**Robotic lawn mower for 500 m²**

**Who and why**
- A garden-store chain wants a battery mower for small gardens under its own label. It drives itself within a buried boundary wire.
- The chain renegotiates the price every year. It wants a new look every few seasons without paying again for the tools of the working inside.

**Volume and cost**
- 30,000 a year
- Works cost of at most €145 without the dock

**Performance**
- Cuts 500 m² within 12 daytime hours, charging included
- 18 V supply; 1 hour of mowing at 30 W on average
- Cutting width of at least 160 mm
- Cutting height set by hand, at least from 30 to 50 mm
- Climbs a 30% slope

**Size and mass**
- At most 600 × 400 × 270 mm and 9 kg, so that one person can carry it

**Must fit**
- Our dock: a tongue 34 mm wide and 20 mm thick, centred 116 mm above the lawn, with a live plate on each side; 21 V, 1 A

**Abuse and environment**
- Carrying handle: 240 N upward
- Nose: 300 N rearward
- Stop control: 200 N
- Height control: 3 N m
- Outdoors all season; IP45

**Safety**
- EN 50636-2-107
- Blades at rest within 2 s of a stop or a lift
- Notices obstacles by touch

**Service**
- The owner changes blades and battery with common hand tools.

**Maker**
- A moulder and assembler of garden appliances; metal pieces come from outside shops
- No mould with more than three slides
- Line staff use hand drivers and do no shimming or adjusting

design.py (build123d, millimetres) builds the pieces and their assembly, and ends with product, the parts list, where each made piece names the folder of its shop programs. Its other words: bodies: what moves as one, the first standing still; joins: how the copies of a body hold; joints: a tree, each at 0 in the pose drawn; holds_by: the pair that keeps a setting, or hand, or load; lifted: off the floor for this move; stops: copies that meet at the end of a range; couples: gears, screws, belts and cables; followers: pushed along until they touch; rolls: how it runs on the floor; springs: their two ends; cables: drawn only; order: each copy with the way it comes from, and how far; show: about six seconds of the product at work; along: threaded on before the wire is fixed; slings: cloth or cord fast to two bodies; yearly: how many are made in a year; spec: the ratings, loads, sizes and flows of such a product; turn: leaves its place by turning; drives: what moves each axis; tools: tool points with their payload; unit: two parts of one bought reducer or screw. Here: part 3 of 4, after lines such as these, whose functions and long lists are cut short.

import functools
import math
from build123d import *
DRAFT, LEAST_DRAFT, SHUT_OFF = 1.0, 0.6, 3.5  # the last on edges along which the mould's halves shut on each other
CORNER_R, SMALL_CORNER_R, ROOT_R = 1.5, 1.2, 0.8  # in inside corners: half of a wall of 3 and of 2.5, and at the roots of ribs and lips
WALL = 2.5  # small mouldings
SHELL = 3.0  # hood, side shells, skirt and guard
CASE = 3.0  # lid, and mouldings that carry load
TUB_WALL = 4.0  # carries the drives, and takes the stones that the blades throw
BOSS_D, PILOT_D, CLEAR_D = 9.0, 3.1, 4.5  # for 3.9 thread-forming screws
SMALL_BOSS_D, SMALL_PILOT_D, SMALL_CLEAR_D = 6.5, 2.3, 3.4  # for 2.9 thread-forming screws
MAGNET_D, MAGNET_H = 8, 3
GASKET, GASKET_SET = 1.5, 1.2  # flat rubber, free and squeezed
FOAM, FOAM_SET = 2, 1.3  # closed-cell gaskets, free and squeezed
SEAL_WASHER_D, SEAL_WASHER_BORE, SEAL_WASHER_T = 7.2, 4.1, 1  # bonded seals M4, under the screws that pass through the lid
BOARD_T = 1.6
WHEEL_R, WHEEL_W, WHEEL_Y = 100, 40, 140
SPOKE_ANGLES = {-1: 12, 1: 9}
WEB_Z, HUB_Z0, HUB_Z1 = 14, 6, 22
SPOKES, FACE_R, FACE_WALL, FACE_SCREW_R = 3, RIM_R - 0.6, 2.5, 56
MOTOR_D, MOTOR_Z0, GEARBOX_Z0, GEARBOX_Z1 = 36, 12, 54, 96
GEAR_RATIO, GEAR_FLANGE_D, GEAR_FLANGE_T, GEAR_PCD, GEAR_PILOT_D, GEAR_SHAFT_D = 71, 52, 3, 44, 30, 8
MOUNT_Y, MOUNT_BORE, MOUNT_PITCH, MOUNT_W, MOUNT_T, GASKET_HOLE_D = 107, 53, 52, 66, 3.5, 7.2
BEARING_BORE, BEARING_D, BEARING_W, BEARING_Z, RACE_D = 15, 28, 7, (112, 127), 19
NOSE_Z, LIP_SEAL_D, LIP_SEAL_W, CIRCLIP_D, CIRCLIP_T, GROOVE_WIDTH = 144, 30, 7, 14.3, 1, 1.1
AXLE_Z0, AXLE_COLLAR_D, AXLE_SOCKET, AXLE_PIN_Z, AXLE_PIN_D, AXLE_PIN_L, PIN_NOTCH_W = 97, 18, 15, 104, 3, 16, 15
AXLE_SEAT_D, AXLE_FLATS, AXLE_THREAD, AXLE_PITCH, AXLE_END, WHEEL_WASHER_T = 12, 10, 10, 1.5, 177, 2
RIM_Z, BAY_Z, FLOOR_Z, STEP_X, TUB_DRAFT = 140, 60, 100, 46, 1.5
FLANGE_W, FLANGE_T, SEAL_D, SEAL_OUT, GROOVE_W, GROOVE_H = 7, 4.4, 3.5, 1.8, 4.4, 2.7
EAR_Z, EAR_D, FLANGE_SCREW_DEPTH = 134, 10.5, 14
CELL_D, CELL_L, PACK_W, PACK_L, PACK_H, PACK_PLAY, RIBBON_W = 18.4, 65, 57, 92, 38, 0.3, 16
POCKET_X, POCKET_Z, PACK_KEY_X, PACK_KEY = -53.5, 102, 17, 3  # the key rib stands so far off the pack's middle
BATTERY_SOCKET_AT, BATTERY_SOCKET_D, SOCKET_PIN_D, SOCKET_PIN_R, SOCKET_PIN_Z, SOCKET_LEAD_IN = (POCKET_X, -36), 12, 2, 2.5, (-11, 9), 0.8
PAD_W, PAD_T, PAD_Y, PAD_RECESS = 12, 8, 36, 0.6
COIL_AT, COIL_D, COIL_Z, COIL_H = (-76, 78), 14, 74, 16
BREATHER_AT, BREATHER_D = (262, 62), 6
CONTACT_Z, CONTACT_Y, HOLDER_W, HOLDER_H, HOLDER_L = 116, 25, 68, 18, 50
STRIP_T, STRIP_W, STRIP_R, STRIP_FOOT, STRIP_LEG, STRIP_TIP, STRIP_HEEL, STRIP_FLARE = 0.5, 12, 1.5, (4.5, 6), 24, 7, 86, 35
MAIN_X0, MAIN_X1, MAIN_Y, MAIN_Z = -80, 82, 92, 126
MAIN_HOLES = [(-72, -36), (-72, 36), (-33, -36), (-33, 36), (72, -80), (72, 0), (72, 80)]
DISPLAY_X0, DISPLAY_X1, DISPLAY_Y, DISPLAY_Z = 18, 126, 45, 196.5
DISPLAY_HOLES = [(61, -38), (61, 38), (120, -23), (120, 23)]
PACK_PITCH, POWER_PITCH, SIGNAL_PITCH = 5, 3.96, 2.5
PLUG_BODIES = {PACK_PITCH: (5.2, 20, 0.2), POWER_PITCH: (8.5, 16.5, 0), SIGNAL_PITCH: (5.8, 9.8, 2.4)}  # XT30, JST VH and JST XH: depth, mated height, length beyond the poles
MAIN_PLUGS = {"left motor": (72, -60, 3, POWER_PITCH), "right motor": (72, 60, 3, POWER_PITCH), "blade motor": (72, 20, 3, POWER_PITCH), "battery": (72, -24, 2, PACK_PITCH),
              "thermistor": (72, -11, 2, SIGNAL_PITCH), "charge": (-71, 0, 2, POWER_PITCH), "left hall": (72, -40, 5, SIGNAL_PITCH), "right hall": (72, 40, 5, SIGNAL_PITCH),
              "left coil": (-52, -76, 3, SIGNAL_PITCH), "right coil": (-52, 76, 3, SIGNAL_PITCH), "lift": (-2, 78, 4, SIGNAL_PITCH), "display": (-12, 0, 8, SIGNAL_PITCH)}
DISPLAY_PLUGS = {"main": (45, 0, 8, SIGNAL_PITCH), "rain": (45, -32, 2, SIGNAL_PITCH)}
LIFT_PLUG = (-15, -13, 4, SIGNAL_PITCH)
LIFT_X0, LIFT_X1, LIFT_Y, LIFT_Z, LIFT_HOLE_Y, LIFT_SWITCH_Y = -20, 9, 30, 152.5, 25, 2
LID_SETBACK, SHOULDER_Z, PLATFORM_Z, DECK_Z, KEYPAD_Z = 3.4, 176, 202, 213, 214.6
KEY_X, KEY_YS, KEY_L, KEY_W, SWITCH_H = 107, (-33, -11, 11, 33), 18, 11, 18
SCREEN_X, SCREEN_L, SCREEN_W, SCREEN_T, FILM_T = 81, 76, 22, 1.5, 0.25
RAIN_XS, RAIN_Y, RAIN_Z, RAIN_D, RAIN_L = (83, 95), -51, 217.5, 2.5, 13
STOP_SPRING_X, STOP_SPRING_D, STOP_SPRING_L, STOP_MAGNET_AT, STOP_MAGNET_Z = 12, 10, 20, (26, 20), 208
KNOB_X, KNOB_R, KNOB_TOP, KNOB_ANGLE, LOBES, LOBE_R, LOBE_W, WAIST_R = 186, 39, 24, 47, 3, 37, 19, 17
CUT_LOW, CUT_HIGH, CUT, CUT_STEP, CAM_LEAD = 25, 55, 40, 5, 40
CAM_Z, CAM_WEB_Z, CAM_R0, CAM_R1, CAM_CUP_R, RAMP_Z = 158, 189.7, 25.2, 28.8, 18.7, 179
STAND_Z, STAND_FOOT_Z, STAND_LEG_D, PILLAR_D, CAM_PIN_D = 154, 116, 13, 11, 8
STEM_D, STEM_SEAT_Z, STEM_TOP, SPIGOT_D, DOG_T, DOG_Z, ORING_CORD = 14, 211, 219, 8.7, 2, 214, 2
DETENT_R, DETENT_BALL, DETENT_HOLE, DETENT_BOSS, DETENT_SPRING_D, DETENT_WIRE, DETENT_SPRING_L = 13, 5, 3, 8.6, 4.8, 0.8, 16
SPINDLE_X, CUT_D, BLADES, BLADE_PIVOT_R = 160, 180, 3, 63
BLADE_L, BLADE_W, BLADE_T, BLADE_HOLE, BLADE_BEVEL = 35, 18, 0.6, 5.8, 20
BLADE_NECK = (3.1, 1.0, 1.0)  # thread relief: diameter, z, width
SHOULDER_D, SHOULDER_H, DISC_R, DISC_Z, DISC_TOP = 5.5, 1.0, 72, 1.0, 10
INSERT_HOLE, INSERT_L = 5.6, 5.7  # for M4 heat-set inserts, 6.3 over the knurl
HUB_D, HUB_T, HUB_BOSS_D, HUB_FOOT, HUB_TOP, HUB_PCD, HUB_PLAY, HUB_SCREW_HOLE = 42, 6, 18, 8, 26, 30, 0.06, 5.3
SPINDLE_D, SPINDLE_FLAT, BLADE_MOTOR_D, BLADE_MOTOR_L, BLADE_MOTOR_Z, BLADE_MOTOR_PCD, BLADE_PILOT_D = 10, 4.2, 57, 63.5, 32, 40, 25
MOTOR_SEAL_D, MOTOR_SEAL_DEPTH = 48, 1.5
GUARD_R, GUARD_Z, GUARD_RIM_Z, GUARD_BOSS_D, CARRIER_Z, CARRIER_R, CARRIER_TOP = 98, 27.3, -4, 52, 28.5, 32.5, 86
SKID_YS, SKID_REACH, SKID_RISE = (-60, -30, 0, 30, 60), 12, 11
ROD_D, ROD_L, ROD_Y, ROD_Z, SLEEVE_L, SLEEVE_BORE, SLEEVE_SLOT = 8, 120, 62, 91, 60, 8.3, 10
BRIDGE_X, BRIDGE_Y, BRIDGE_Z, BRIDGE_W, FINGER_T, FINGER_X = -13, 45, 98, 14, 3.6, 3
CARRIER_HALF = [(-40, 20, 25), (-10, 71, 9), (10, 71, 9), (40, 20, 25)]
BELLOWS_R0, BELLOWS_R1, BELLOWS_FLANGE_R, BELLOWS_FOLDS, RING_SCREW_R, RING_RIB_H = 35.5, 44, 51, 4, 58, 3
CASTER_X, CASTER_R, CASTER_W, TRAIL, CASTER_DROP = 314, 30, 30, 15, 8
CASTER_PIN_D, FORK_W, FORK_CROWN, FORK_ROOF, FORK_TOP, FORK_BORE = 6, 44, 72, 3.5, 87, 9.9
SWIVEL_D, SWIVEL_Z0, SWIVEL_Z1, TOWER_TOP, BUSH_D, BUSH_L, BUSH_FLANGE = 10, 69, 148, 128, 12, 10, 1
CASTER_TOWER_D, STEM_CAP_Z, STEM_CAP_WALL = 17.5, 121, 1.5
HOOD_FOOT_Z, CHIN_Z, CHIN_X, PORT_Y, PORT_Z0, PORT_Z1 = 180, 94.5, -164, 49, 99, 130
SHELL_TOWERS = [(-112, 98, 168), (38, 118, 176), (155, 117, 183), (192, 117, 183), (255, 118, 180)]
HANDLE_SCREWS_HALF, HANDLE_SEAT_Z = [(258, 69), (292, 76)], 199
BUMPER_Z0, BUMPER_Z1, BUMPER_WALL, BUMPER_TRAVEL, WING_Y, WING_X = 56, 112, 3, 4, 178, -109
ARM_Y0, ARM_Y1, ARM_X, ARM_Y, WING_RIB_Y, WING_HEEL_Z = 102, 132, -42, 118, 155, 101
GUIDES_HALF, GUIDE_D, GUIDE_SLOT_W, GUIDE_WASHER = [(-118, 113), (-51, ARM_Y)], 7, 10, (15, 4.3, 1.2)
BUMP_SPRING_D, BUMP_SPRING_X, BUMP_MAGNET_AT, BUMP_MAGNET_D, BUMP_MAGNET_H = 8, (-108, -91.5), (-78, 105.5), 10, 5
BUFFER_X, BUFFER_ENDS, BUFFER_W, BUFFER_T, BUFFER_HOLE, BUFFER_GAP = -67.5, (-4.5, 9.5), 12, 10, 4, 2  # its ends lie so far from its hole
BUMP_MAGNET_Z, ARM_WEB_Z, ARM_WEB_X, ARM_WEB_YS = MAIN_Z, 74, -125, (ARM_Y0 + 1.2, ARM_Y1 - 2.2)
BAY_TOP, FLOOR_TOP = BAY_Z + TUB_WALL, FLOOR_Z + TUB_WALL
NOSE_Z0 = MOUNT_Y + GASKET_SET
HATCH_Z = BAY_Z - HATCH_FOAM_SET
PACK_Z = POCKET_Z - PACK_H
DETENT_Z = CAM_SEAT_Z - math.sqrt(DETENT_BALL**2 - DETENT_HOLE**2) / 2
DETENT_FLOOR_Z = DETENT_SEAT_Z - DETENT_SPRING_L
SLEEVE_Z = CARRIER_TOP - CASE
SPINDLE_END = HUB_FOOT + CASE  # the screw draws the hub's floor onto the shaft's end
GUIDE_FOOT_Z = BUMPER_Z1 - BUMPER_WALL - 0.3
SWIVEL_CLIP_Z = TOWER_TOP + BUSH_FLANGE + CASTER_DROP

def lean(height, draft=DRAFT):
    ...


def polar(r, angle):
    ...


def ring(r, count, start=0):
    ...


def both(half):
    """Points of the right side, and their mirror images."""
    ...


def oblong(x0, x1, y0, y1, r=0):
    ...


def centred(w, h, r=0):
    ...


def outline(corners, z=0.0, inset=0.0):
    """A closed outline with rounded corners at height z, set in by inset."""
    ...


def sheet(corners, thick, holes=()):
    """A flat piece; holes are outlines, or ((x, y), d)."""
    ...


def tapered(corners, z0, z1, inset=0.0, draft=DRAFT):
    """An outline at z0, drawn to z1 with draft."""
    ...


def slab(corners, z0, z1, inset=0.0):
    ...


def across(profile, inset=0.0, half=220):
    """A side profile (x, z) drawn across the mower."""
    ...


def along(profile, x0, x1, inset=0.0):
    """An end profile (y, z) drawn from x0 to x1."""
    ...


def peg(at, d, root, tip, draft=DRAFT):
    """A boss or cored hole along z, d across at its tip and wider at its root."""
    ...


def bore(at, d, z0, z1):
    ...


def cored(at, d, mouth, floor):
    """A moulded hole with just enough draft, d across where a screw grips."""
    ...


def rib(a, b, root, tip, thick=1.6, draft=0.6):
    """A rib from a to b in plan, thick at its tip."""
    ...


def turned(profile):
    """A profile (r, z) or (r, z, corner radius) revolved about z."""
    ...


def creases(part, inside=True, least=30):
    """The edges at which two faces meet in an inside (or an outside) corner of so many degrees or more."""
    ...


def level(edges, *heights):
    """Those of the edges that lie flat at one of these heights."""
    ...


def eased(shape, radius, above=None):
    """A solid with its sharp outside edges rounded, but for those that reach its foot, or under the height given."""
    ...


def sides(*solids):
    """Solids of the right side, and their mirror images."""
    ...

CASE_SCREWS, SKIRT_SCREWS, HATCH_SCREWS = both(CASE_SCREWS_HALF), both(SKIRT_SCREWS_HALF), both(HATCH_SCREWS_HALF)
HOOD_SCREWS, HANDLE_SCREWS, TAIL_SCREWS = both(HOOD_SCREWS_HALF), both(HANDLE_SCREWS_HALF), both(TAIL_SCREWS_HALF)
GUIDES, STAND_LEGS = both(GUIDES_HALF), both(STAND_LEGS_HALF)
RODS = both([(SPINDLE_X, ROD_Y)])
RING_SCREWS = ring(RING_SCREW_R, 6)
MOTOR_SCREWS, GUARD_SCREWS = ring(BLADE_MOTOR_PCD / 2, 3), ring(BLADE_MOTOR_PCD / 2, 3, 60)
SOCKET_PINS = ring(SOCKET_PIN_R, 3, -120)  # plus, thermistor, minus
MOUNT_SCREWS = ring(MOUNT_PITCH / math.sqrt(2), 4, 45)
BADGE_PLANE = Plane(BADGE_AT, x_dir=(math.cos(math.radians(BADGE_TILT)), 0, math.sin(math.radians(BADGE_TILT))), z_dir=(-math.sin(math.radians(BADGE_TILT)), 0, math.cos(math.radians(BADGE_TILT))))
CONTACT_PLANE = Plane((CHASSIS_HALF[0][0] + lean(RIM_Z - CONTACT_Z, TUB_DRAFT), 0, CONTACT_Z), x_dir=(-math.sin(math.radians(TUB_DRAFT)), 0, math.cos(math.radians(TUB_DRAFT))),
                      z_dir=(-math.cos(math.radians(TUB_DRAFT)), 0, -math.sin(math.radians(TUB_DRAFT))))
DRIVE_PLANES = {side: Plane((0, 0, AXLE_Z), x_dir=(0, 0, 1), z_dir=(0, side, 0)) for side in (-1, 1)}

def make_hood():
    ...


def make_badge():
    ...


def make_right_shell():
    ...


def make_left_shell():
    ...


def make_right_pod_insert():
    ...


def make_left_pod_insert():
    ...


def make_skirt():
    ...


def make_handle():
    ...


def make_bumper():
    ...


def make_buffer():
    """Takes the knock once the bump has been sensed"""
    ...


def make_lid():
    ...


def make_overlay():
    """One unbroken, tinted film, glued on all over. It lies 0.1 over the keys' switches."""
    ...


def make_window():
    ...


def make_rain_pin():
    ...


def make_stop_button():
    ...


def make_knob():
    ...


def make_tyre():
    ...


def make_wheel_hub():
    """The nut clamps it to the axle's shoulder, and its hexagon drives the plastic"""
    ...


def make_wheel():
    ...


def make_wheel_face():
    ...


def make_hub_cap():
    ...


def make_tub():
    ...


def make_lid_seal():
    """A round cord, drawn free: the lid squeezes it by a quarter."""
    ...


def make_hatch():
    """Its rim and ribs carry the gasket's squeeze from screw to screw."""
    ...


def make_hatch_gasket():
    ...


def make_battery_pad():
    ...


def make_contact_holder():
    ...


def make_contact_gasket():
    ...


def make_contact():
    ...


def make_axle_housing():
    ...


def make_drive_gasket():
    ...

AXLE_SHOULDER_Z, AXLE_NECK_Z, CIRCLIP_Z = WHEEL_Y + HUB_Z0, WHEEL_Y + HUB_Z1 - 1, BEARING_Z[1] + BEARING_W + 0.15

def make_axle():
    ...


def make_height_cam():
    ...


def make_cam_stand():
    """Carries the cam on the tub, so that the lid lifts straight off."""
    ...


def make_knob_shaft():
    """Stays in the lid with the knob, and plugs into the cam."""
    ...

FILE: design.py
def carrier_room(inset):
    floor = BLADE_MOTOR_Z - inset
    return peg((0, 0), 2 * (CARRIER_R - CASE + inset), CARRIER_TOP + 1, floor)


def make_carrier():
    posts = both([(BRIDGE_X, BRIDGE_Y)])
    with BuildPart() as carrier:
        add([peg((0, 0), 2 * CARRIER_R, CARRIER_TOP, CARRIER_Z), slab(both(CARRIER_HALF), SLEEVE_Z, CARRIER_TOP)])
        add([peg((0, y), ROD_D + 5.5, CARRIER_TOP, SLEEVE_Z + SLEEVE_L) for y in (-ROD_Y, ROD_Y)] + [peg(at, SMALL_BOSS_D + 0.5, CARRIER_TOP, BRIDGE_Z) for at in posts])
        add(sides(rib((0, CARRIER_R), (0, ROD_Y), CARRIER_TOP, BRIDGE_Z - 2, 2.2)))
        fillet(level(creases(carrier), SLEEVE_Z), CORNER_R)
        fillet(level(creases(carrier), CARRIER_TOP), SMALL_CORNER_R)
        add(carrier_room(0), mode=Mode.SUBTRACT)
        fillet(level(creases(carrier), BLADE_MOTOR_Z), CARRIER_R - CASE - BLADE_MOTOR_D / 2)
        # Groove of the O-ring under the motor's face
        add(turned(oblong(MOTOR_SEAL_D / 2, MOTOR_SEAL_D / 2 + 1.35 * ORING_CORD, BLADE_MOTOR_Z - MOTOR_SEAL_DEPTH, BLADE_MOTOR_Z)), mode=Mode.SUBTRACT)
        # The left sleeve guides. The right one is a slot that only stops the carrier turning, so the nylon can swell between the rods
        add(bore((0, -ROD_Y), SLEEVE_BORE, SLEEVE_Z, SLEEVE_Z + SLEEVE_L), mode=Mode.SUBTRACT)
        hole = oblong(-SLEEVE_BORE / 2, SLEEVE_BORE / 2, ROD_Y - SLEEVE_SLOT / 2, ROD_Y + SLEEVE_SLOT / 2, ROD_D / 2)
        add(tapered(hole, SLEEVE_Z, SLEEVE_Z + SLEEVE_L, draft=-LEAST_DRAFT), mode=Mode.SUBTRACT)
        add([cored(at, SMALL_PILOT_D, BRIDGE_Z, SLEEVE_Z) for at in posts], mode=Mode.SUBTRACT)
        with BuildSketch(Plane.XY.offset(CARRIER_Z)):
            Circle(BLADE_PILOT_D / 2 + 0.1)
            with Locations(MOTOR_SCREWS + GUARD_SCREWS):
                Circle(CLEAR_D / 2)
        extrude(amount=BLADE_MOTOR_Z - CARRIER_Z, mode=Mode.SUBTRACT)
    return carrier.part


FINGER_Z = RAMP_Z - CUT + (FINGER_T - 0.1) / 2 * math.hypot(1, CAM_LEAD / (2 * math.pi * (CAM_R0 + 0.2)))
POST_BACK_X = BRIDGE_X + BRIDGE_W / 2 + 1.5


def make_bridge():
    x0, x1, top = BRIDGE_X - BRIDGE_W / 2, BRIDGE_X + BRIDGE_W / 2, BRIDGE_Z + CASE
    with BuildPart() as bridge:
        add(slab(oblong(x0, x1, -BRIDGE_Y - 6, BRIDGE_Y + 6, 5), BRIDGE_Z, top))
        # Post, with the finger that rides on the cam
        half, root = FINGER_T / 2, FINGER_T / 2 + lean(FINGER_Z - top, 0.55)
        add(Solid.make_loft([outline(oblong(x0 + 1, x1, -root, root), top), outline(oblong(x1 - 6, POST_BACK_X, -half, half), FINGER_Z)], ruled=True))
        add(Solid.make_loft([outline(oblong(x1 - 5, x1 - 2, 7 - BRIDGE_Y, BRIDGE_Y - 7), top), outline(oblong(x1 - 4.5, x1 - 2.5, -1, 1), FINGER_Z - 8)], ruled=True))
        fillet([e for e in creases(bridge) if e.length > BRIDGE_W / 2], SMALL_CORNER_R)
        add(tapered(oblong(x1 - 6, FINGER_X, -half, half), FINGER_Z, FINGER_Z + 7, 0, 2))
        add(Plane.YZ * bore((0, FINGER_Z), FINGER_T - 0.1, x1, FINGER_X - 0.2))
        add([bore(at, SMALL_CLEAR_D, BRIDGE_Z, top) for at in both([(BRIDGE_X, BRIDGE_Y)])], mode=Mode.SUBTRACT)
    return bridge.part


def bellows_folds(out=0.0):
    """(r, z) of the inside, from the guard up to the tub."""
    low, high = CUT + GUARD_Z + GASKET, FLOOR_Z - GASKET_SET
    return [((BELLOWS_R0, BELLOWS_R1)[k % 2] + out, low + (high - low) * k / (2 * BELLOWS_FOLDS)) for k in range(2 * BELLOWS_FOLDS + 1)]


def make_bellows():
    """Thin enough for the carrier's weight to stretch it. Its lower flange and upper bead are drawn free: guard and ring squeeze them by a fifth."""
    inside, outside = bellows_folds(), bellows_folds(2)
    low, high, mouth = inside[0][1], inside[-1][1], GUARD_BOSS_D / 2 + 1
    with BuildPart() as bellows:
        top, bead = high + GASKET_SET, BELLOWS_FLANGE_R - 2
        flange = [(BELLOWS_FLANGE_R, high), (BELLOWS_FLANGE_R, top), (bead + 1, top), (bead + 0.6, high + GASKET), (bead - 0.6, high + GASKET), (bead - 1, top), (BELLOWS_R0, top)]
        add(turned([(mouth, low - GASKET), (BELLOWS_R0 + 2, low - GASKET), *outside, *flange, *inside[::-1], (mouth, low)]))
    return bellows.part


def make_bellows_ring():
    seat = FLOOR_Z - GASKET_SET
    with BuildPart() as clamp:
        add([peg((0, 0), 2 * BELLOWS_FLANGE_R + 6, FLOOR_Z, seat - WALL - RING_RIB_H), *(peg(at, 11, FLOOR_Z, seat - WALL) for at in RING_SCREWS)])
        add([bore((0, 0), 2 * BELLOWS_FLANGE_R + 1, seat, FLOOR_Z), bore((0, 0), 2 * BELLOWS_R1 + 6, seat - WALL, seat), peg((0, 0), 2 * BELLOWS_FLANGE_R + 1, seat - WALL - RING_RIB_H, seat - WALL)], mode=Mode.SUBTRACT)
        add([bore(at, SMALL_CLEAR_D, seat - WALL, FLOOR_Z) for at in RING_SCREWS], mode=Mode.SUBTRACT)
    return clamp.part


def guard_body(inset):
    return turned([(0, GUARD_RIM_Z - inset), (GUARD_R - inset, GUARD_RIM_Z - inset), (GUARD_R - 2 - inset, 12 - inset * 0.4, 14), (GUARD_R - 14 - inset * 0.5, GUARD_Z - inset, 12 - inset), (0, GUARD_Z - inset)])


def skid_line(reach):
    """(r, z) of the skids' soles, so far outside the rim."""
    return GUARD_R + reach, GUARD_RIM_Z + reach * SKID_RISE / SKID_REACH


def make_guard():
    toe_r, toe_z = skid_line(SKID_REACH)
    with BuildPart() as guard:
        add([guard_body(0), peg((0, 0), GUARD_BOSS_D, GUARD_Z - 1, CARRIER_Z)])
        add([Rot(Z=30 + 60 * k) * rib((BELLOWS_R1 + 5, 0), (GUARD_R - 20, 0), GUARD_Z - 1, GUARD_Z + 3, 1.8) for k in range(6)])
        # Skids on its front lift it over a mound
        skids = turned([(GUARD_R - 12, GUARD_RIM_Z), skid_line(0), (toe_r, toe_z), (toe_r - 0.2, toe_z + 2.5), (GUARD_R - 12, GUARD_Z - 8)])
        add([rib((-toe_r, y), (-40, y), GUARD_RIM_Z, GUARD_Z, 2.2) & skids for y in SKID_YS])
        add(guard_body(SHELL), mode=Mode.SUBTRACT)
        # It clears the heads of the motor's own screws
        with BuildSketch(Plane.XY.offset(CARRIER_Z)):
            Circle(HUB_BOSS_D / 2 + 2)
            with Locations(GUARD_SCREWS):
                Circle(CLEAR_D / 2)
            with Locations(MOTOR_SCREWS):
                Circle(BOSS_D / 2)
        extrude(amount=-5, mode=Mode.SUBTRACT)
    return guard.part


def flatted_bore(grow, z0, z1):
    """The blade motor's shaft, with its one flat."""
    return bore((0, 0), SPINDLE_D + grow, z0, z1) & slab(oblong(-SPINDLE_D, SPINDLE_FLAT + grow / 2, -SPINDLE_D, SPINDLE_D), z0, z1)


def make_blade_hub():
    with BuildPart() as hub:
        add([bore((0, 0), HUB_D, DISC_TOP, DISC_TOP + HUB_T), bore((0, 0), HUB_BOSS_D, HUB_FOOT, HUB_TOP)])
        add([flatted_bore(HUB_PLAY, SPINDLE_END, HUB_TOP), bore((0, 0), HUB_SCREW_HOLE, HUB_FOOT, SPINDLE_END)], mode=Mode.SUBTRACT)
        add([bore(at, 4, DISC_TOP, DISC_TOP + HUB_T) for at in ring(HUB_PCD / 2, BLADES, 60)], mode=Mode.SUBTRACT)  # M4
    return hub.part


def disc_line(rise):
    return [(0, DISC_TOP - CASE + rise), (26 + rise * 0.3, DISC_TOP - CASE + rise, 6), (36 + rise * 0.3, DISC_Z + rise, 6), (DISC_R, DISC_Z + rise)]

def make_blade_disc():
    with BuildPart() as disc:
        add(turned([*disc_line(0), (DISC_R - 0.2, DISC_Z + 6), (DISC_R - 2.2, DISC_Z + 6), (DISC_R - 2.4, DISC_Z + CASE), *disc_line(CASE)[-2::-1]]))
        add([peg(at, 2 * INSERT_HOLE, DISC_Z + 1, DISC_Z + 9.5) for at in ring(BLADE_PIVOT_R, BLADES)])
        for r0, r1, top, thick in ((33, BLADE_PIVOT_R, 7, 2), (BLADE_PIVOT_R, DISC_R - 1, 6, 5)):
            add([Rot(Z=360 * k / BLADES) * rib((r0, 0), (r1, 0), DISC_Z + 2.8, DISC_Z + top, thick) for k in range(BLADES)])
        add([bore(at, INSERT_HOLE, DISC_Z, DISC_Z + 7.5) for at in ring(BLADE_PIVOT_R, BLADES)], mode=Mode.SUBTRACT)
        add([bore(at, d, DISC_TOP - CASE, DISC_TOP) for at, d in (((0, 0), HUB_BOSS_D + 0.2), *((at, CLEAR_D) for at in ring(HUB_PCD / 2, BLADES, 60)))], mode=Mode.SUBTRACT)
    return disc.part


def blade_outline():
    tip = CUT_D / 2 - BLADE_PIVOT_R
    return oblong(tip - BLADE_L, tip, -BLADE_W / 2, BLADE_W / 2, 1)


def make_blade():
    bevel = BLADE_T / math.tan(math.radians(BLADE_BEVEL))
    with BuildPart() as blade:
        add(slab(blade_outline(), 0, BLADE_T))
        add(along([(-BLADE_W / 2, 0, 0), (BLADE_W / 2, 0, 0), (BLADE_W / 2 - bevel, BLADE_T, 0), (bevel - BLADE_W / 2, BLADE_T, 0)], -BLADE_L, BLADE_L), mode=Mode.INTERSECT)
        add(bore((0, 0), BLADE_HOLE, 0, BLADE_T), mode=Mode.SUBTRACT)
    return blade.part


BLADE_SCREW_HEAD, BLADE_SCREW_TIP, BLADE_SCREW_SOCKET = [(0, -2.8), (3.4, -2.8), (4.5, -1.8), (4.5, 0)], SHOULDER_H + 6, (3, 1.8)


def make_blade_screw():
    (flats, depth), (neck, z, width) = BLADE_SCREW_SOCKET, BLADE_NECK
    with BuildPart() as screw:
        add(turned([*BLADE_SCREW_HEAD, (SHOULDER_D / 2, 0), (SHOULDER_D / 2, SHOULDER_H), (2, SHOULDER_H), (2, BLADE_SCREW_TIP), (0, BLADE_SCREW_TIP)]))  # M4
        add(turned(oblong(neck / 2, neck, z, z + width)), mode=Mode.SUBTRACT)
        with BuildSketch(Plane.XY.offset(BLADE_SCREW_HEAD[0][1])):
            RegularPolygon(flats / 2, 6, major_radius=False)
        extrude(amount=depth, mode=Mode.SUBTRACT)
    return screw.part


# ---------------------------------------------------------------- caster


@functools.cache
def fork_body(inset):
    return tapered(oblong(-16, TRAIL + 18, -FORK_W / 2 + 0.5, FORK_W / 2 - 0.5, 9), CASTER_R - 12 - inset, FORK_CROWN - inset, inset - lean(inset, 2), 2)


def fork_underside(rise=0.0):
    leg = [(-30, 5, 0), (-30, FORK_CROWN - 10, 0), (-9, FORK_CROWN - 10, 6), (TRAIL - 7, CASTER_R - 9, 7), (TRAIL + 8, CASTER_R - 9, 6), (TRAIL + 8 + lean(FORK_CROWN - CASTER_R + 2, SHUT_OFF), FORK_CROWN - 7, 3), (50, FORK_CROWN - 7, 0), (50, 5, 0)]
    return across(leg, -rise, 40)


def fork_bore(y0=-FORK_W, y1=FORK_W):
    return Plane.XZ * bore((TRAIL, CASTER_R), CASTER_PIN_D + 0.15, -y1, -y0)


def make_caster_fork():
    with BuildPart() as fork:
        add([fork_body(0), Plane.XZ * bore((TRAIL, CASTER_R), 12, -FORK_W / 2, FORK_W / 2), peg((0, 0), SWIVEL_D + 7, FORK_CROWN - 1, FORK_TOP)])
        add([rib((0, 0), polar(reach, a), FORK_CROWN - 1, FORK_TOP - 7, 2.4) for reach, a in ((28, 0), (17, 90), (17, -90))])
        add([fork_body(FORK_ROOF), fork_underside(), fork_bore(), bore((0, 0), FORK_BORE, FORK_CROWN - 4, FORK_TOP)], mode=Mode.SUBTRACT)
    return fork.part


def make_caster_wheel():
    half, hub = CASTER_W / 2, FORK_W / 2 - 4.9
    side = [(CASTER_PIN_D / 2 + 0.27, hub), (6, hub), (6.3, 1.5, 1), (CASTER_R - 3.8, 1.5, 1), (CASTER_R - 3.5, half), (CASTER_R - 1.4, half, 1.2), (CASTER_R - 0.2, half / 2, 20)]
    with BuildPart() as wheel:
        add(turned([(CASTER_PIN_D / 2 + 0.1, 0), *side, (CASTER_R, 0), *((p[0], -p[1], *p[2:]) for p in side[::-1])]))
        add([Rot(Z=60 * k) * rib((5, 0), (CASTER_R - 3, 0), 0, way * (half - 2), 1.8) for k in range(6) for way in (-1, 1)])
    return wheel.part


# Grooves (diameter, z, width) for DIN 6799 clips of 5 and 8
PIN_GROOVE, STEM_GROOVE = (5, FORK_W + 0.2, 0.75), (8, SWIVEL_CLIP_Z, 1.05)
PIN_HEAD_R, PIN_HEAD_H, PIN_L, STEM_RUN_R = 5, 2, FORK_W + 3, SWIVEL_D / 2 - 0.12
PIN_PROFILE = [(0, -PIN_HEAD_H), (PIN_HEAD_R - 0.6, -PIN_HEAD_H), (PIN_HEAD_R, 0.6 - PIN_HEAD_H), (PIN_HEAD_R, 0), (CASTER_PIN_D / 2, 0), (CASTER_PIN_D / 2, PIN_L - 0.5), (CASTER_PIN_D / 2 - 0.5, PIN_L), (0, PIN_L)]
STEM_PROFILE = [(0, SWIVEL_Z0), (SWIVEL_D / 2 - 0.5, SWIVEL_Z0), (SWIVEL_D / 2, SWIVEL_Z0 + 0.5), (SWIVEL_D / 2, FORK_TOP - 1.2), (STEM_RUN_R, FORK_TOP - 1), (STEM_RUN_R, SWIVEL_Z1 - 0.4), (STEM_RUN_R - 0.4, SWIVEL_Z1),
                (MAGNET_D / 2 + 0.05, SWIVEL_Z1), (MAGNET_D / 2 + 0.05, SWIVEL_Z1 - MAGNET_H), (0, SWIVEL_Z1 - MAGNET_H)]


def grooved(profile, groove):
    d, z, width = groove
    with BuildPart() as pin:
        add(turned(profile))
        add(turned(oblong(d / 2, d, z, z + width)), mode=Mode.SUBTRACT)
    return pin.part


def make_caster_pin():
    return grooved(PIN_PROFILE, PIN_GROOVE)


def make_caster_stem():
    """Knurled where it is pressed into the fork; its top holds the lift sensor's magnet."""
    return grooved(STEM_PROFILE, STEM_GROOVE)


def stem_cap_room(out=0.0):
    """It grips the tower under the bush's flange, and clears the clip and the stem."""
    grip, wide, neck, top = CASTER_TOWER_D / 2 - 0.35, BUSH_D / 2 + 3.3, SWIVEL_D / 2 + 1, SWIVEL_Z1 + 0.8
    foot = [(wide + out, STEM_CAP_Z)] if out else [(grip + 0.5, STEM_CAP_Z), (grip, STEM_CAP_Z + 1), (grip, TOWER_TOP - 1), (wide, TOWER_TOP - 0.2)]
    return turned([(0, STEM_CAP_Z), *foot, (wide - 0.1 + out, SWIVEL_CLIP_Z + 2 + out / 2), (neck + out, SWIVEL_CLIP_Z + 4.5 + out / 2), (neck - 0.2 + out, top + out), (0, top + out)])


def make_stem_cap():
    """Closes the caster's bore against water; the lift switch senses through it."""
    with BuildPart() as cap:
        add(stem_cap_room(STEM_CAP_WALL))
        add(stem_cap_room(), mode=Mode.SUBTRACT)
    return cap.part


# ---------------------------------------------------------------- boards and springs

MAIN_OUTLINE = oblong(MAIN_X0, MAIN_X1, -MAIN_Y, MAIN_Y, 8)
DISPLAY_OUTLINE = oblong(DISPLAY_X0, DISPLAY_X1, -DISPLAY_Y, DISPLAY_Y, 4)
LIFT_OUTLINE, LIFT_HOLES = oblong(LIFT_X0, LIFT_X1, -LIFT_Y, LIFT_Y, 3), both([(0, LIFT_HOLE_Y)])
BOARD_HOLE_D, POLE_HOLES = 3.2, {POWER_PITCH: 1.7, PACK_PITCH: 2.7}


def bare_board(corners, screws, poles=()):
    return sheet(corners, BOARD_T, [*((at, BOARD_HOLE_D) for at in screws), *poles])


def make_main_board():
    poles = [((x, y + (k - (count - 1) / 2) * pitch), POLE_HOLES[pitch]) for x, y, count, pitch in MAIN_PLUGS.values() if pitch in POLE_HOLES for k in range(count)]
    return bare_board(MAIN_OUTLINE, MAIN_HOLES, poles)


def make_display_board():
    return bare_board(DISPLAY_OUTLINE, DISPLAY_HOLES)


def make_lift_board():
    return bare_board(LIFT_OUTLINE, LIFT_HOLES)


# Each spring: outside, wire, fitted length
STOP_SPRING = (STOP_SPRING_D, 0.8, STOP_SPRING_L)
BUMP_SPRING = (BUMP_SPRING_D, 0.6, BUMP_SPRING_X[1] - BUMP_SPRING_X[0])
DETENT_SPRING = (DETENT_SPRING_D, DETENT_WIRE, DETENT_SPRING_L)


def tube(outside, inside, z0, z1):
    with BuildPart() as piece:
        with BuildSketch(Plane.XY.offset(z0)):
            Circle(outside / 2)
            if inside:
                Circle(inside / 2, mode=Mode.SUBTRACT)
        extrude(amount=z1 - z0)
    return piece.part


def coil_spring(outside, wire, length):
    return tube(outside, outside - 2 * wire, 0, length)


def make_stop_spring():
    return coil_spring(*STOP_SPRING)


def make_bumper_spring():
    return coil_spring(*BUMP_SPRING)


def make_detent_spring():
    return coil_spring(*DETENT_SPRING)


# ---------------------------------------------------------------- bought parts


def make_wheel_stator():
    r = MOTOR_D / 2
    with BuildPart() as stator:
        add(turned([(0, MOTOR_Z0), (r - 1, MOTOR_Z0), (r - 0.5, MOTOR_Z0 + 9), (r, MOTOR_Z0 + 9), (r, GEARBOX_Z0), (2.05, GEARBOX_Z0), (2.05, GEARBOX_Z0 - 4), (10.4, GEARBOX_Z0 - 4),
                    (10.4, MOTOR_Z0 + 9), (2.05, MOTOR_Z0 + 9), (2.05, MOTOR_Z0 + 3), (0, MOTOR_Z0 + 3)]))
    return stator.part


def make_wheel_rotor():
    with BuildPart() as rotor:
        add([bore((0, 0), 4, MOTOR_Z0 + 3.1, GEARBOX_Z0 + 2), bore((0, 0), 20, MOTOR_Z0 + 10, GEARBOX_Z0 - 5), bore((0, 0), 8, GEARBOX_Z0 + 0.1, GEARBOX_Z0 + 8)])
    return rotor.part


def make_gearbox_case():
    r, flange = MOTOR_D / 2, GEARBOX_Z1 - GEAR_FLANGE_T
    with BuildPart() as case:
        add(turned([(15, GEARBOX_Z0), (r, GEARBOX_Z0), (r, flange), (GEAR_FLANGE_D / 2, flange), (GEAR_FLANGE_D / 2, GEARBOX_Z1), (GEAR_PILOT_D / 2 - 0.05, GEARBOX_Z1), (GEAR_PILOT_D / 2 - 0.05, GEARBOX_Z1 + 2),
                    (10, GEARBOX_Z1 + 2), (10, GEARBOX_Z1), (GEAR_SHAFT_D / 2 + 0.03, GEARBOX_Z1), (GEAR_SHAFT_D / 2 + 0.03, flange - 4), (15, flange - 4)]))
        add([bore(at, SMALL_CLEAR_D, flange, GEARBOX_Z1) for at in ring(GEAR_PCD / 2, 4, 45)], mode=Mode.SUBTRACT)
    return case.part


def make_gearbox_carrier():
    with BuildPart() as carrier:
        add([bore((0, 0), 29, GEARBOX_Z0 + 1, GEARBOX_Z1 - GEAR_FLANGE_T - 4.2), bore((0, 0), GEAR_SHAFT_D - 0.02, GEARBOX_Z1 - 10, AXLE_Z0 + AXLE_SOCKET - 2)])
        add(bore((0, 0), 9, GEARBOX_Z0, GEARBOX_Z0 + 8.5), mode=Mode.SUBTRACT)
        with Locations((0, 0, AXLE_PIN_Z)):
            Cylinder(AXLE_PIN_D / 2, GEAR_SHAFT_D + 2, rotation=(0, 90, 0), mode=Mode.SUBTRACT)
    return carrier.part


def make_blade_stator():
    r, z0, z1, shaft = BLADE_MOTOR_D / 2, BLADE_MOTOR_Z, BLADE_MOTOR_Z + BLADE_MOTOR_L, SPINDLE_D / 2 + 0.04
    with BuildPart() as stator:
        add(turned([(shaft, z0 - 2), (BLADE_PILOT_D / 2, z0 - 2), (BLADE_PILOT_D / 2, z0), (r, z0), (r, z0 + 14), (r - 0.5, z0 + 14), (r - 0.5, z1 - 14), (r, z1 - 14), (r, z1, 2), (0, z1), (0, z1 - 2),
                    (shaft, z1 - 2), (shaft, z1 - 10), (14.5, z1 - 10), (14.5, z0 + 10), (shaft, z0 + 10)]))
        add([bore(at, 4, z0, z0 + 9) for at in MOTOR_SCREWS + GUARD_SCREWS], mode=Mode.SUBTRACT)
    return stator.part


def make_blade_rotor():
    z0, z1 = BLADE_MOTOR_Z, BLADE_MOTOR_Z + BLADE_MOTOR_L
    with BuildPart() as rotor:
        add([bore((0, 0), SPINDLE_D, HUB_TOP + 1, z1 - 2.1), bore((0, 0), 28, z0 + 10.1, z1 - 11), flatted_bore(0, SPINDLE_END, HUB_TOP + 1)])
        add(bore((0, 0), 5, SPINDLE_END, SPINDLE_END + 13), mode=Mode.SUBTRACT)
    return rotor.part


def make_battery():
    """Five cells, nested three over two, between two end caps; the longer cap holds the protection board, the receptacle and the keyway."""
    cells = (PACK_L / 2 - CELL_L - 7, PACK_L / 2 - 3)
    with BuildPart() as pack:
        with BuildSketch(Plane.XZ.offset(-cells[1])):
            with Locations([(k * CELL_D / 2, CELL_D / 2 + 0.9 + 16 * (k % 2 == 0)) for k in range(-2, 3)]):
                Circle(CELL_D / 2 + 0.9)
            with Locations((0, PACK_H - 7)):
                RectangleRounded(PACK_W - 8, 14, 2)
            with Locations((0, 20)):
                Rectangle(28, 14)
        extrude(amount=cells[1] - cells[0])
        add([slab(oblong(-PACK_W / 2, PACK_W / 2, y0, y1), 0, PACK_H) for y0, y1 in ((-PACK_L / 2, cells[0]), (cells[1], PACK_L / 2))])
        add(eased(slab(centred(PACK_W + 0.2, PACK_L + 0.2, 5.5), 0, PACK_H), CORNER_R), mode=Mode.INTERSECT)
        y = BATTERY_SOCKET_AT[1]
        add([bore((0, y), BATTERY_SOCKET_D + 3, PACK_H - 6, PACK_H), *(bore((dx, y + dy), SOCKET_PIN_D, PACK_H + SOCKET_PIN_Z[0], PACK_H) for dx, dy in SOCKET_PINS)], mode=Mode.SUBTRACT)
        add([peg((dx, y + dy), SOCKET_PIN_D, PACK_H - 6, PACK_H - 6 - SOCKET_LEAD_IN, 45) for dx, dy in SOCKET_PINS], mode=Mode.SUBTRACT)
        add(slab(oblong(PACK_KEY_X - PACK_KEY / 2 - 0.6, PACK_KEY_X + PACK_KEY / 2 + 0.6, -PACK_L, PACK_KEY + 0.5 - PACK_L / 2), 0, PACK_H), mode=Mode.SUBTRACT)
        # A pull ribbon, folded flat under it
        x, end = -CELL_D / 2, PACK_W / 2 - 6
        add(across([(x - 0.5, 1, 0), (x - 0.5, -1.5, 1), (end, -1.5, 0), (end, -1, 0), (x, -1, 0.6), (x, 1, 0)], half=RIBBON_W / 2))
    return pack.part


def make_battery_socket():
    r = BATTERY_SOCKET_D / 2
    with BuildPart() as socket:
        add(turned([(0, -1), (r - 1.3, -1), (r - 1.3, -4), (r - 0.4, -4), (r + 0.5, -0.6), (r + 0.5, 0), (r, 0), (r, CASE), (r + 2, CASE), (r + 2, CASE + 2), (r - 1, CASE + 2), (r - 1, CASE + 4), (0, CASE + 4)]))
        add([bore(at, SOCKET_PIN_D, *SOCKET_PIN_Z) for at in SOCKET_PINS], mode=Mode.SUBTRACT)
    return socket.part


def make_breather():
    r, barb = BREATHER_D / 2, -TUB_WALL
    with BuildPart() as vent:
        add(turned([(0, barb - 3), (r - 0.6, barb - 3), (r + 0.5, barb - 0.6), (r + 0.5, barb), (r, barb), (r, 0), (2 * r, 0), (2 * r, 4, 1), (0, 4)]))
    return vent.part


def make_coil():
    r = COIL_D / 2
    with BuildPart() as coil:
        add(turned([(1.6, 0), (r, 0), (r, 3), (r - 0.6, 3), (r - 0.6, COIL_H - 3), (r, COIL_H - 3), (r, COIL_H), (1.6, COIL_H)]))
    return coil.part


def plug_height(pitch):
    return PLUG_BODIES[pitch][1]


def plug(poles, pitch):
    """A keyed header with its plug in it."""
    depth, height, ends = PLUG_BODIES[pitch]
    length = poles * pitch + ends
    with BuildPart() as pair:
        add([slab(oblong(-depth / 2, depth / 2, -length / 2, length / 2), 0, 7), slab(oblong(0.8 - depth / 2, depth / 2 - 0.8, 0.5 - length / 2, length / 2 - 0.5), 7, height)])
        add(slab(oblong(depth / 2 - 1, depth / 2 + 0.4, -2, 2), 4, height - 1))
    return pair.part


def make_led_display():
    with BuildPart() as display:
        Box(SCREEN_W - 3, 50.3, 8, align=(Align.CENTER, Align.CENTER, Align.MIN))
    return display.part


def make_key_switch():
    with BuildPart() as switch:
        Box(6, 6, 3.5, align=(Align.CENTER, Align.CENTER, Align.MIN))
        add(peg((0, 0), 3, 3.5, SWITCH_H))
    return switch.part


def make_ring_lug():
    with BuildPart() as lug:
        add([bore((0, 0), 6, 0, 0.8), slab(oblong(0, 9, -1.5, 1.5), 0, 0.8), slab(oblong(5, 10, -1.5, 1.5), 0, 3)])
        add(bore((0, 0), 3.2, 0, 0.8), mode=Mode.SUBTRACT)
    return lug.part


def make_lip_seal():
    with BuildPart() as seal:
        r, out = BEARING_BORE / 2, LIP_SEAL_D / 2
        add(turned([(out, 0), (out, LIP_SEAL_W), (r + 0.6, LIP_SEAL_W), (r - 0.01, 2.5), (r - 0.01, 2), (r + 1.6, 1.5), (r + 2, LIP_SEAL_W - 1.6), (out - 1.6, LIP_SEAL_W - 1.6), (out - 1.6, 0)]))
    return seal.part


def make_bush():
    with BuildPart() as bush:
        add([bore((0, 0), BUSH_D, 0, BUSH_L - BUSH_FLANGE), bore((0, 0), BUSH_D + 6, -BUSH_FLANGE, 0)])
        add(bore((0, 0), SWIVEL_D + 0.02, -BUSH_FLANGE, BUSH_L), mode=Mode.SUBTRACT)
    return bush.part


def clip(groove, outside, thick, mouth):
    with BuildPart() as piece:
        add(tube(outside, groove, 0, thick))
        add(slab(oblong(0, outside, -mouth / 2, mouth / 2), 0, thick), mode=Mode.SUBTRACT)
    return piece.part


def pan_screw(d, length, head, height, point=0.0):
    """A pan head screw with a cross recess; a thread-forming one has a point."""
    tip = [(d * 0.1, -length), (d / 2, point - length)] if point else [(d * 0.39, -length), (d / 2, d * 0.12 - length)]
    with BuildPart() as screw:
        add(turned([(0, -length), *tip, (d / 2, 0), (head / 2, 0), (head / 2, height * 0.5), (head * 0.32, height), (0, height)]))
        with Locations((0, 0, height)):
            Box(d, d / 5, height, mode=Mode.SUBTRACT)
            Box(d / 5, d, height, mode=Mode.SUBTRACT)
    return screw.part


def tapping_screw(d, length):
    return pan_screw(d, length, round(1.9 * d, 1), round(0.83 * d, 2), 0.8 * d)


def nut(d, flats, height, collar=0.0):
    with BuildPart() as piece:
        with BuildSketch():
            RegularPolygon(flats / 2, 6, major_radius=False)
        extrude(amount=height)
        if collar:
            add(peg((0, 0), flats * 0.8, height, height + collar, 20))
        add(bore((0, 0), d, 0, height + collar), mode=Mode.SUBTRACT)
    return piece.part


def o_ring(inside):
    with BuildPart() as seal:
        Torus((inside + ORING_CORD) / 2, ORING_CORD / 2)
    return seal.part


def make_ball():
    with BuildPart() as ball:
        Sphere(DETENT_BALL / 2)
    return ball.part


# ---------------------------------------------------------------- places


def down(at, z):
    """The place of a screw that is driven downward."""
    return Pos(at[0], at[1], z)


def up(at, z):
    return down(at, z) * Rot(X=180)


DRIVES = [plane.location for plane in DRIVE_PLANES.values()]  # left, right
AXLES = [plane.location * Rot(Z=side * SPOKE_ANGLES[side]) for side, plane in DRIVE_PLANES.items()]
WHEELS = [axle * Pos(Z=WHEEL_Y) for axle in AXLES]
CUTTER, CASTER = Pos(SPINDLE_X, 0, CUT), Pos(CASTER_X, 0, 0)
BLADE_PLACES = [CUTTER * Rot(Z=360 * k / BLADES) * Pos(X=BLADE_PIVOT_R) for k in range(BLADES)]
CASTER_AXLE = CASTER * Pos(TRAIL, 0, CASTER_R) * Rot(X=90)
HOLDER = CONTACT_PLANE.location * Pos(Z=FOAM_SET)
TERMINALS = [HOLDER * Rot(Z=turn) * Pos(Y=-CONTACT_Y) for turn in (0, 180)]
SEALED_SEATS = [*(up(at, HANDLE_SEAT_Z - CASE) for at in HANDLE_SCREWS), up((KNOB_X, 0), STEM_SEAT_Z - CASE)]  # handle, knob
MAIN_TOP, DISPLAY_UNDER, LIFT_TOP = MAIN_Z + BOARD_T, DISPLAY_Z - BOARD_T, LIFT_Z + BOARD_T
LIFT_BOARD = CASTER * up((0, 0), LIFT_TOP)
BUMP_SPRING_Z = BUMPER_Z1 + BUMP_SPRING_D / 2 + 0.2


def main_plugs(poles, pitch):
    return [down(at, MAIN_TOP) for at in MAIN_PLUGS.values() if at[2:] == (poles, pitch)]


if __name__ == "__main__":
    screw_13, screw_16, small_9, small_13 = tapping_screw(3.9, 13), tapping_screw(3.9, 16), tapping_screw(2.9, 9.5), tapping_screw(2.9, 13)
    tyre, wheel, wheel_face, hub_cap, axle_housing, axle = make_tyre(), make_wheel(), make_wheel_face(), make_hub_cap(), make_axle_housing(), make_axle()
    magnet, bush, blade, blade_screw = tube(MAGNET_D, 0, 0, MAGNET_H), make_bush(), make_blade(), make_blade_screw()
    assembly = Compound(children=[
        # Chassis
        make_tub(),  # Tub-1
        Pos(Z=RIM_Z - GROOVE_H + SEAL_D / 2) * make_lid_seal(),  # Lid seal-1
        make_lid(),  # Lid-1
        *[place * screw_16 for place in [*(up(at, EAR_Z) for at in CASE_SCREWS), *(down(at, RIM_Z + CASE) for at in TAIL_SCREWS)]],  # Lid screw
        down(BREATHER_AT, FLOOR_TOP) * make_breather(),  # Breather-1
        # Shells
        make_hood(),  # Hood-1
        BADGE_PLANE.location * make_badge(),  # Badge-1
        *[down(at, HOOD_FOOT_Z + WALL) * screw_13 for at in HOOD_SCREWS],  # Hood screw
        make_left_shell(),  # Left shell-1
        make_right_shell(),  # Right shell-1
        make_left_pod_insert(),  # Left pod insert-1
        make_right_pod_insert(),  # Right pod insert-1
        *[up(at, at[2] - CASE) * screw_16 for at in both(SHELL_TOWERS)],  # Shell screw
        make_skirt(),  # Skirt-1
        *[up(at, EAR_Z - SHELL) * tapping_screw(3.9, 19) for at in SKIRT_SCREWS],  # Skirt screw
        make_handle(),  # Handle-1
        *[place * tube(SEAL_WASHER_D, SEAL_WASHER_BORE, 0, SEAL_WASHER_T) for place in SEALED_SEATS],  # Sealing washer
        *[place * Pos(Z=SEAL_WASHER_T) * screw_16 for place in SEALED_SEATS[:-1]],  # Handle screw
        # Bumper
        make_bumper(),  # Bumper-1
        *[Pos(BUMP_SPRING_X[0], side * ARM_Y, BUMP_SPRING_Z) * Rot(Y=90) * make_bumper_spring() for side in (-1, 1)],  # Bumper spring
        *[down(at, BUMPER_Z1) * make_buffer() for at in both([(BUFFER_X, ARM_Y)])],  # Buffer
        *[down(at, BUMP_MAGNET_Z) * tube(BUMP_MAGNET_D, 3.2, 0, BUMP_MAGNET_H) for at in both([BUMP_MAGNET_AT])],  # Bumper magnet
        *[down(at, BUMP_MAGNET_Z + BUMP_MAGNET_H) * small_13 for at in both([BUMP_MAGNET_AT])],  # Magnet screw
        *[up(at, GUIDE_FOOT_Z) * tube(*GUIDE_WASHER[:2], 0, GUIDE_WASHER[2]) for at in GUIDES],  # Guide washer
        *[up(at, GUIDE_FOOT_Z - GUIDE_WASHER[2]) * screw_13 for at in GUIDES],  # Guide screw
        # Controls
        make_stop_button(),  # Stop button-1
        Pos(STOP_SPRING_X, 0, PLATFORM_Z) * make_stop_spring(),  # Stop spring-1
        *[down(at, STOP_MAGNET_Z) * magnet for at in both([STOP_MAGNET_AT])],  # Stop magnet
        Pos(Z=KEYPAD_Z) * make_overlay(),  # Overlay-1
        Pos(SCREEN_X, 0, KEYPAD_Z - SCREEN_T) * make_window(),  # Window-1
        *[Pos(x, RAIN_Y, RAIN_Z) * make_rain_pin() for x in RAIN_XS],  # Rain pin
        Pos(Z=DISPLAY_UNDER) * make_display_board(),  # Display board-1
        Pos(SCREEN_X, 0, DISPLAY_Z) * make_led_display(),  # LED display-1
        *[Pos(KEY_X, y, DISPLAY_Z) * make_key_switch() for y in KEY_YS],  # Key switch
        *[up(at, DISPLAY_UNDER) * small_9 for at in DISPLAY_HOLES],  # Display screw
        # Wheel drives
        *[place * make_wheel_stator() for place in DRIVES],  # Wheel motor stator
        *[place * make_wheel_rotor() for place in DRIVES],  # Wheel motor rotor
        *[place * make_gearbox_case() for place in DRIVES],  # Gearbox case
        *[place * make_gearbox_carrier() for place in AXLES],  # Gearbox carrier
        *[place * axle for place in AXLES],  # Axle
        *[place * Pos(Z=AXLE_PIN_Z) * Rot(Y=90) * Pos(Z=-AXLE_PIN_L / 2) * tube(AXLE_PIN_D + 0.02, 0, 0, AXLE_PIN_L) for place in AXLES],  # Axle pin
        *[place * axle_housing for place in DRIVES],  # Axle housing
        *[place * Pos(Z=z) * tube(BEARING_D, RACE_D + 0.1, 0, BEARING_W) for place in DRIVES for z in BEARING_Z],  # Bearing outer ring
        *[place * Pos(Z=z) * tube(RACE_D, BEARING_BORE, 0, BEARING_W) for place in AXLES for z in BEARING_Z],  # Bearing inner ring
        *[place * Pos(Z=CIRCLIP_Z + 0.05) * clip(CIRCLIP_D, RACE_D - 0.3, CIRCLIP_T, 3) for place in AXLES],  # Circlip
        *[place * up((0, 0), NOSE_Z - 0.5) * make_lip_seal() for place in DRIVES],  # Lip seal
        *[place * up(at, GEARBOX_Z1 - GEAR_FLANGE_T) * small_13 for place in DRIVES for at in ring(GEAR_PCD / 2, 4, 45)],  # Gearbox screw
        *[place * Pos(Z=MOUNT_Y) * make_drive_gasket() for place in DRIVES],  # Drive gasket
        *[place * down(at, NOSE_Z0 + MOUNT_T) * screw_13 for place in DRIVES for at in MOUNT_SCREWS],  # Drive screw
        # Wheels
        *[place * make_wheel_hub() for place in WHEELS],  # Wheel hub
        *[place * wheel for place in WHEELS],  # Wheel
        *[place * tyre for place in WHEELS],  # Tyre
        *[place * wheel_face for place in WHEELS],  # Wheel face
        *[place * up(at, WEB_Z - CASE) * small_13 for place in WHEELS for at in ring(FACE_SCREW_R, SPOKES)],  # Face screw
        *[place * Pos(Z=HUB_Z1) * tube(20, 10.5, 0, WHEEL_WASHER_T) for place in WHEELS],  # Wheel washer
        *[place * Pos(Z=HUB_Z1 + WHEEL_WASHER_T) * nut(AXLE_THREAD, 16, 8.4, 3) for place in WHEELS],  # Wheel nut
        *[place * Pos(Z=WHEEL_W) * hub_cap for place in WHEELS],  # Hub cap
        # Height unit
        Pos(KNOB_X, 0, DECK_Z) * Rot(Z=KNOB_ANGLE) * make_knob(),  # Knob-1
        Pos(X=KNOB_X) * make_knob_shaft(),  # Knob shaft-1
        SEALED_SEATS[-1] * Pos(Z=SEAL_WASHER_T) * screw_16,  # Knob screw-1
        Pos(KNOB_X, 0, DECK_Z - 1.35) * o_ring(STEM_D),  # O-ring-1
        Pos(X=KNOB_X) * make_cam_stand(),  # Cam stand-1
        *[Pos(X=KNOB_X) * down(at, STAND_FOOT_Z + CASE) * screw_13 for at in STAND_LEGS],  # Stand screw
        Pos(X=KNOB_X) * make_height_cam(),  # Height cam-1
        Pos(KNOB_X, 0, CAM_WEB_Z + 0.2) * tube(12, 4.3, 0, 1),  # Cam washer-1
        Pos(KNOB_X, 0, CAM_WEB_Z + 1.2) * screw_13,  # Cam screw-1
        Pos(KNOB_X + DETENT_R, 0, DETENT_Z) * make_ball(),  # Detent ball-1
        Pos(KNOB_X + DETENT_R, 0, DETENT_FLOOR_Z) * make_detent_spring(),  # Detent spring-1
        *[down(at, ROD_Z) * tube(ROD_D, 0, 0, ROD_L) for at in RODS],  # Guide rod
        CUTTER * make_carrier(),  # Carrier-1
        CUTTER * make_bridge(),  # Bridge-1
        *[CUTTER * down(at, BRIDGE_Z + CASE) * small_13 for at in both([(BRIDGE_X, BRIDGE_Y)])],  # Bridge screw
        Pos(X=SPINDLE_X) * make_bellows(),  # Bellows-1
        Pos(X=SPINDLE_X) * make_bellows_ring(),  # Bellows ring-1
        *[Pos(X=SPINDLE_X) * up(at, FLOOR_Z - GASKET_SET - WALL) * small_13 for at in RING_SCREWS],  # Ring screw
        # Cutting unit
        CUTTER * Pos(Z=BLADE_MOTOR_Z - MOTOR_SEAL_DEPTH + ORING_CORD / 2) * o_ring(MOTOR_SEAL_D),  # Motor seal-1
        CUTTER * make_blade_stator(),  # Blade motor stator-1
        CUTTER * make_blade_rotor(),  # Blade motor rotor-1
        *[CUTTER * up(at, CARRIER_Z) * pan_screw(4, 10, 8, 3.1) for at in MOTOR_SCREWS],  # Motor screw
        CUTTER * make_guard(),  # Guard-1
        *[CUTTER * up(at, GUARD_Z - SHELL) * pan_screw(4, 14, 8, 3.1) for at in GUARD_SCREWS],  # Guard screw
        CUTTER * make_blade_hub(),  # Blade hub-1
        CUTTER * up((0, 0), HUB_FOOT) * pan_screw(5, 12, 9.5, 3.7),  # Hub screw-1
        CUTTER * make_blade_disc(),  # Blade disc-1
        *[CUTTER * up(at, DISC_TOP - CASE) * pan_screw(4, 8, 8, 3.1) for at in ring(HUB_PCD / 2, BLADES, 60)],  # Disc screw
        *[place * Pos(Z=DISC_Z) * tube(INSERT_HOLE + 0.04, 4, 0, INSERT_L) for place in BLADE_PLACES],  # Threaded insert
        *[place * blade for place in BLADE_PLACES],  # Blade
        *[place * blade_screw for place in BLADE_PLACES],  # Blade screw
        # Caster
        CASTER * Pos(Z=FORK_TOP + BUSH_FLANGE) * bush,  # Bush-1
        CASTER * up((0, 0), TOWER_TOP) * bush,  # Bush-2
        CASTER * make_caster_stem(),  # Caster stem-1
        CASTER * Pos(Z=SWIVEL_CLIP_Z) * clip(STEM_GROOVE[0], 16, 1, 7),  # Stem clip-1
        CASTER * Pos(Z=SWIVEL_Z1 - MAGNET_H) * magnet,  # Lift magnet-1
        CASTER * make_stem_cap(),  # Stem cap-1
        CASTER * make_caster_fork(),  # Caster fork-1
        CASTER_AXLE * make_caster_wheel(),  # Caster wheel-1
        CASTER_AXLE * Pos(Z=-FORK_W / 2) * make_caster_pin(),  # Caster pin-1

        CASTER_AXLE * Pos(Z=PIN_GROOVE[1] - FORK_W / 2) * clip(PIN_GROOVE[0], 11, 0.7, 4.4),  # Pin clip-1
        LIFT_BOARD * make_lift_board(),  # Lift board-1
        *[CASTER * down(at, LIFT_TOP) * small_9 for at in LIFT_HOLES],  # Lift screw
        # Supply, main board and sensors
        Pos(POCKET_X, 0, PACK_Z) * make_battery(),  # Battery-1
        down(BATTERY_SOCKET_AT, POCKET_Z) * make_battery_socket(),  # Battery socket-1
        *[down(BATTERY_SOCKET_AT, POCKET_Z) * down(at, 0) * tube(SOCKET_PIN_D, 0, *SOCKET_PIN_Z) for at in SOCKET_PINS],  # Socket pin
        *[down(at, HATCH_Z - PAD_RECESS) * make_battery_pad() for at in both([(POCKET_X, PAD_Y)])],  # Battery pad
        Pos(Z=HATCH_Z) * make_hatch_gasket(),  # Hatch gasket-1
        make_hatch(),  # Hatch-1
        *[up(at, HATCH_Z - CASE) * screw_13 for at in HATCH_SCREWS],  # Hatch screw
        CONTACT_PLANE.location * make_contact_gasket(),  # Contact gasket-1
        HOLDER * make_contact_holder(),  # Contact holder-1
        *[place * Pos(Z=CASE) * make_contact() for place in TERMINALS],  # Charging contact
        *[place * Pos(Z=CASE + STRIP_T) * pan_screw(3, 16, 5.6, 2.4) for place in TERMINALS],  # Terminal screw
        *[CONTACT_PLANE.location * up((0, y), -TUB_WALL) * make_ring_lug() for y in (-CONTACT_Y, CONTACT_Y)],  # Ring lug
        *[place * up((0, 0), -FOAM_SET - TUB_WALL - 0.8) * tube(7, 3.2, 0, 0.5) for place in TERMINALS],  # Wave washer
        *[place * up((0, 0), -FOAM_SET - TUB_WALL - 1.3) * nut(3, 5.5, 2.4, 1.6) for place in TERMINALS],  # Terminal nut
        *[down(at, COIL_Z) * make_coil() for at in both([COIL_AT])],  # Boundary coil
        *[down(at, COIL_Z + COIL_H) * tapping_screw(2.9, 25) for at in both([COIL_AT])],  # Coil screw
        Pos(Z=MAIN_Z) * make_main_board(),  # Main board-1
        *[down(at, MAIN_TOP) * small_9 for at in MAIN_HOLES],  # Board screw
        *[place * plug(2, PACK_PITCH) for place in main_plugs(2, PACK_PITCH)],  # Battery plug
        *[place * plug(2, SIGNAL_PITCH) for place in main_plugs(2, SIGNAL_PITCH)],  # Thermistor plug
        *[place * plug(3, POWER_PITCH) for place in main_plugs(3, POWER_PITCH)],  # Power plug
        *[place * plug(2, POWER_PITCH) for place in main_plugs(2, POWER_PITCH)],  # Charge plug
        *[place * plug(5, SIGNAL_PITCH) for place in main_plugs(5, SIGNAL_PITCH)],  # Hall plug
        *[place * plug(3, SIGNAL_PITCH) for place in main_plugs(3, SIGNAL_PITCH)],  # Sensor plug
        *[place * plug(4, SIGNAL_PITCH) for place in [*main_plugs(4, SIGNAL_PITCH), LIFT_BOARD * down(LIFT_PLUG, BOARD_T)]],  # Lift plug
        *[place * plug(8, SIGNAL_PITCH) for place in [*main_plugs(8, SIGNAL_PITCH), up(DISPLAY_PLUGS["main"], DISPLAY_UNDER)]],  # Display plug
        up(DISPLAY_PLUGS["rain"], DISPLAY_UNDER) * plug(2, SIGNAL_PITCH),  # Rain plug-1
    ])


# ---------------------------------------------------------------- product

GLOSS, MATT, GREEN, RED, GREY = "#141416 plastic", "#1f1f22 plastic", "#8cc63f plastic", "#c8102e plastic", "#2b2c30 plastic"
SMOKED = "#1b1d20 plastic"  # a filter through which only the lit digits show
GEARMOTOR = "brushless motor 36 mm 18 V 9 W with Hall sensors and planetary gearbox 71:1"  # rated as a unit: it takes 1.2 A (21 W), and gives the 9 W at the gearbox's shaft
BLADE_MOTOR = "brushless motor 57 mm 18 V 48 W with 10 mm shaft and two sealed ball bearings"
BEARING = "ball bearing 6902-2RS, 15 x 28 x 7"
SOCKET = "snap-in panel connector, 3 poles, 15 A, keyed"
UP, DOWN, BACK, AHEAD = [0, 0, 1], [0, 0, -1], [1, 0, 0], [-1, 0, 0]
SIDES = (("left", 1, -1), ("right", 2, 1))


def made(name, material, finish, **words):
    return {name: {"folder": name.lower().replace(" ", "_"), "material": material, "finish": finish, **words}}


def bought(what, *names, **words):
    return {name: {"bought": what, **words} for name in names}


def copies(name, count, first=1):
    return [f"{name}-{first + k}" for k in range(count)]


def put(names, way=None, travel=60, **words):
    return {"put": [names] if isinstance(names, str) else names, **({"from": list(way), "travel": travel} if way else {}), **words}


def thread(male, d, pitch, at, z0, z1):
    return {"male": male, "d": d, "pitch": pitch, "from": [*at, z0], "to": [*at, z1]}
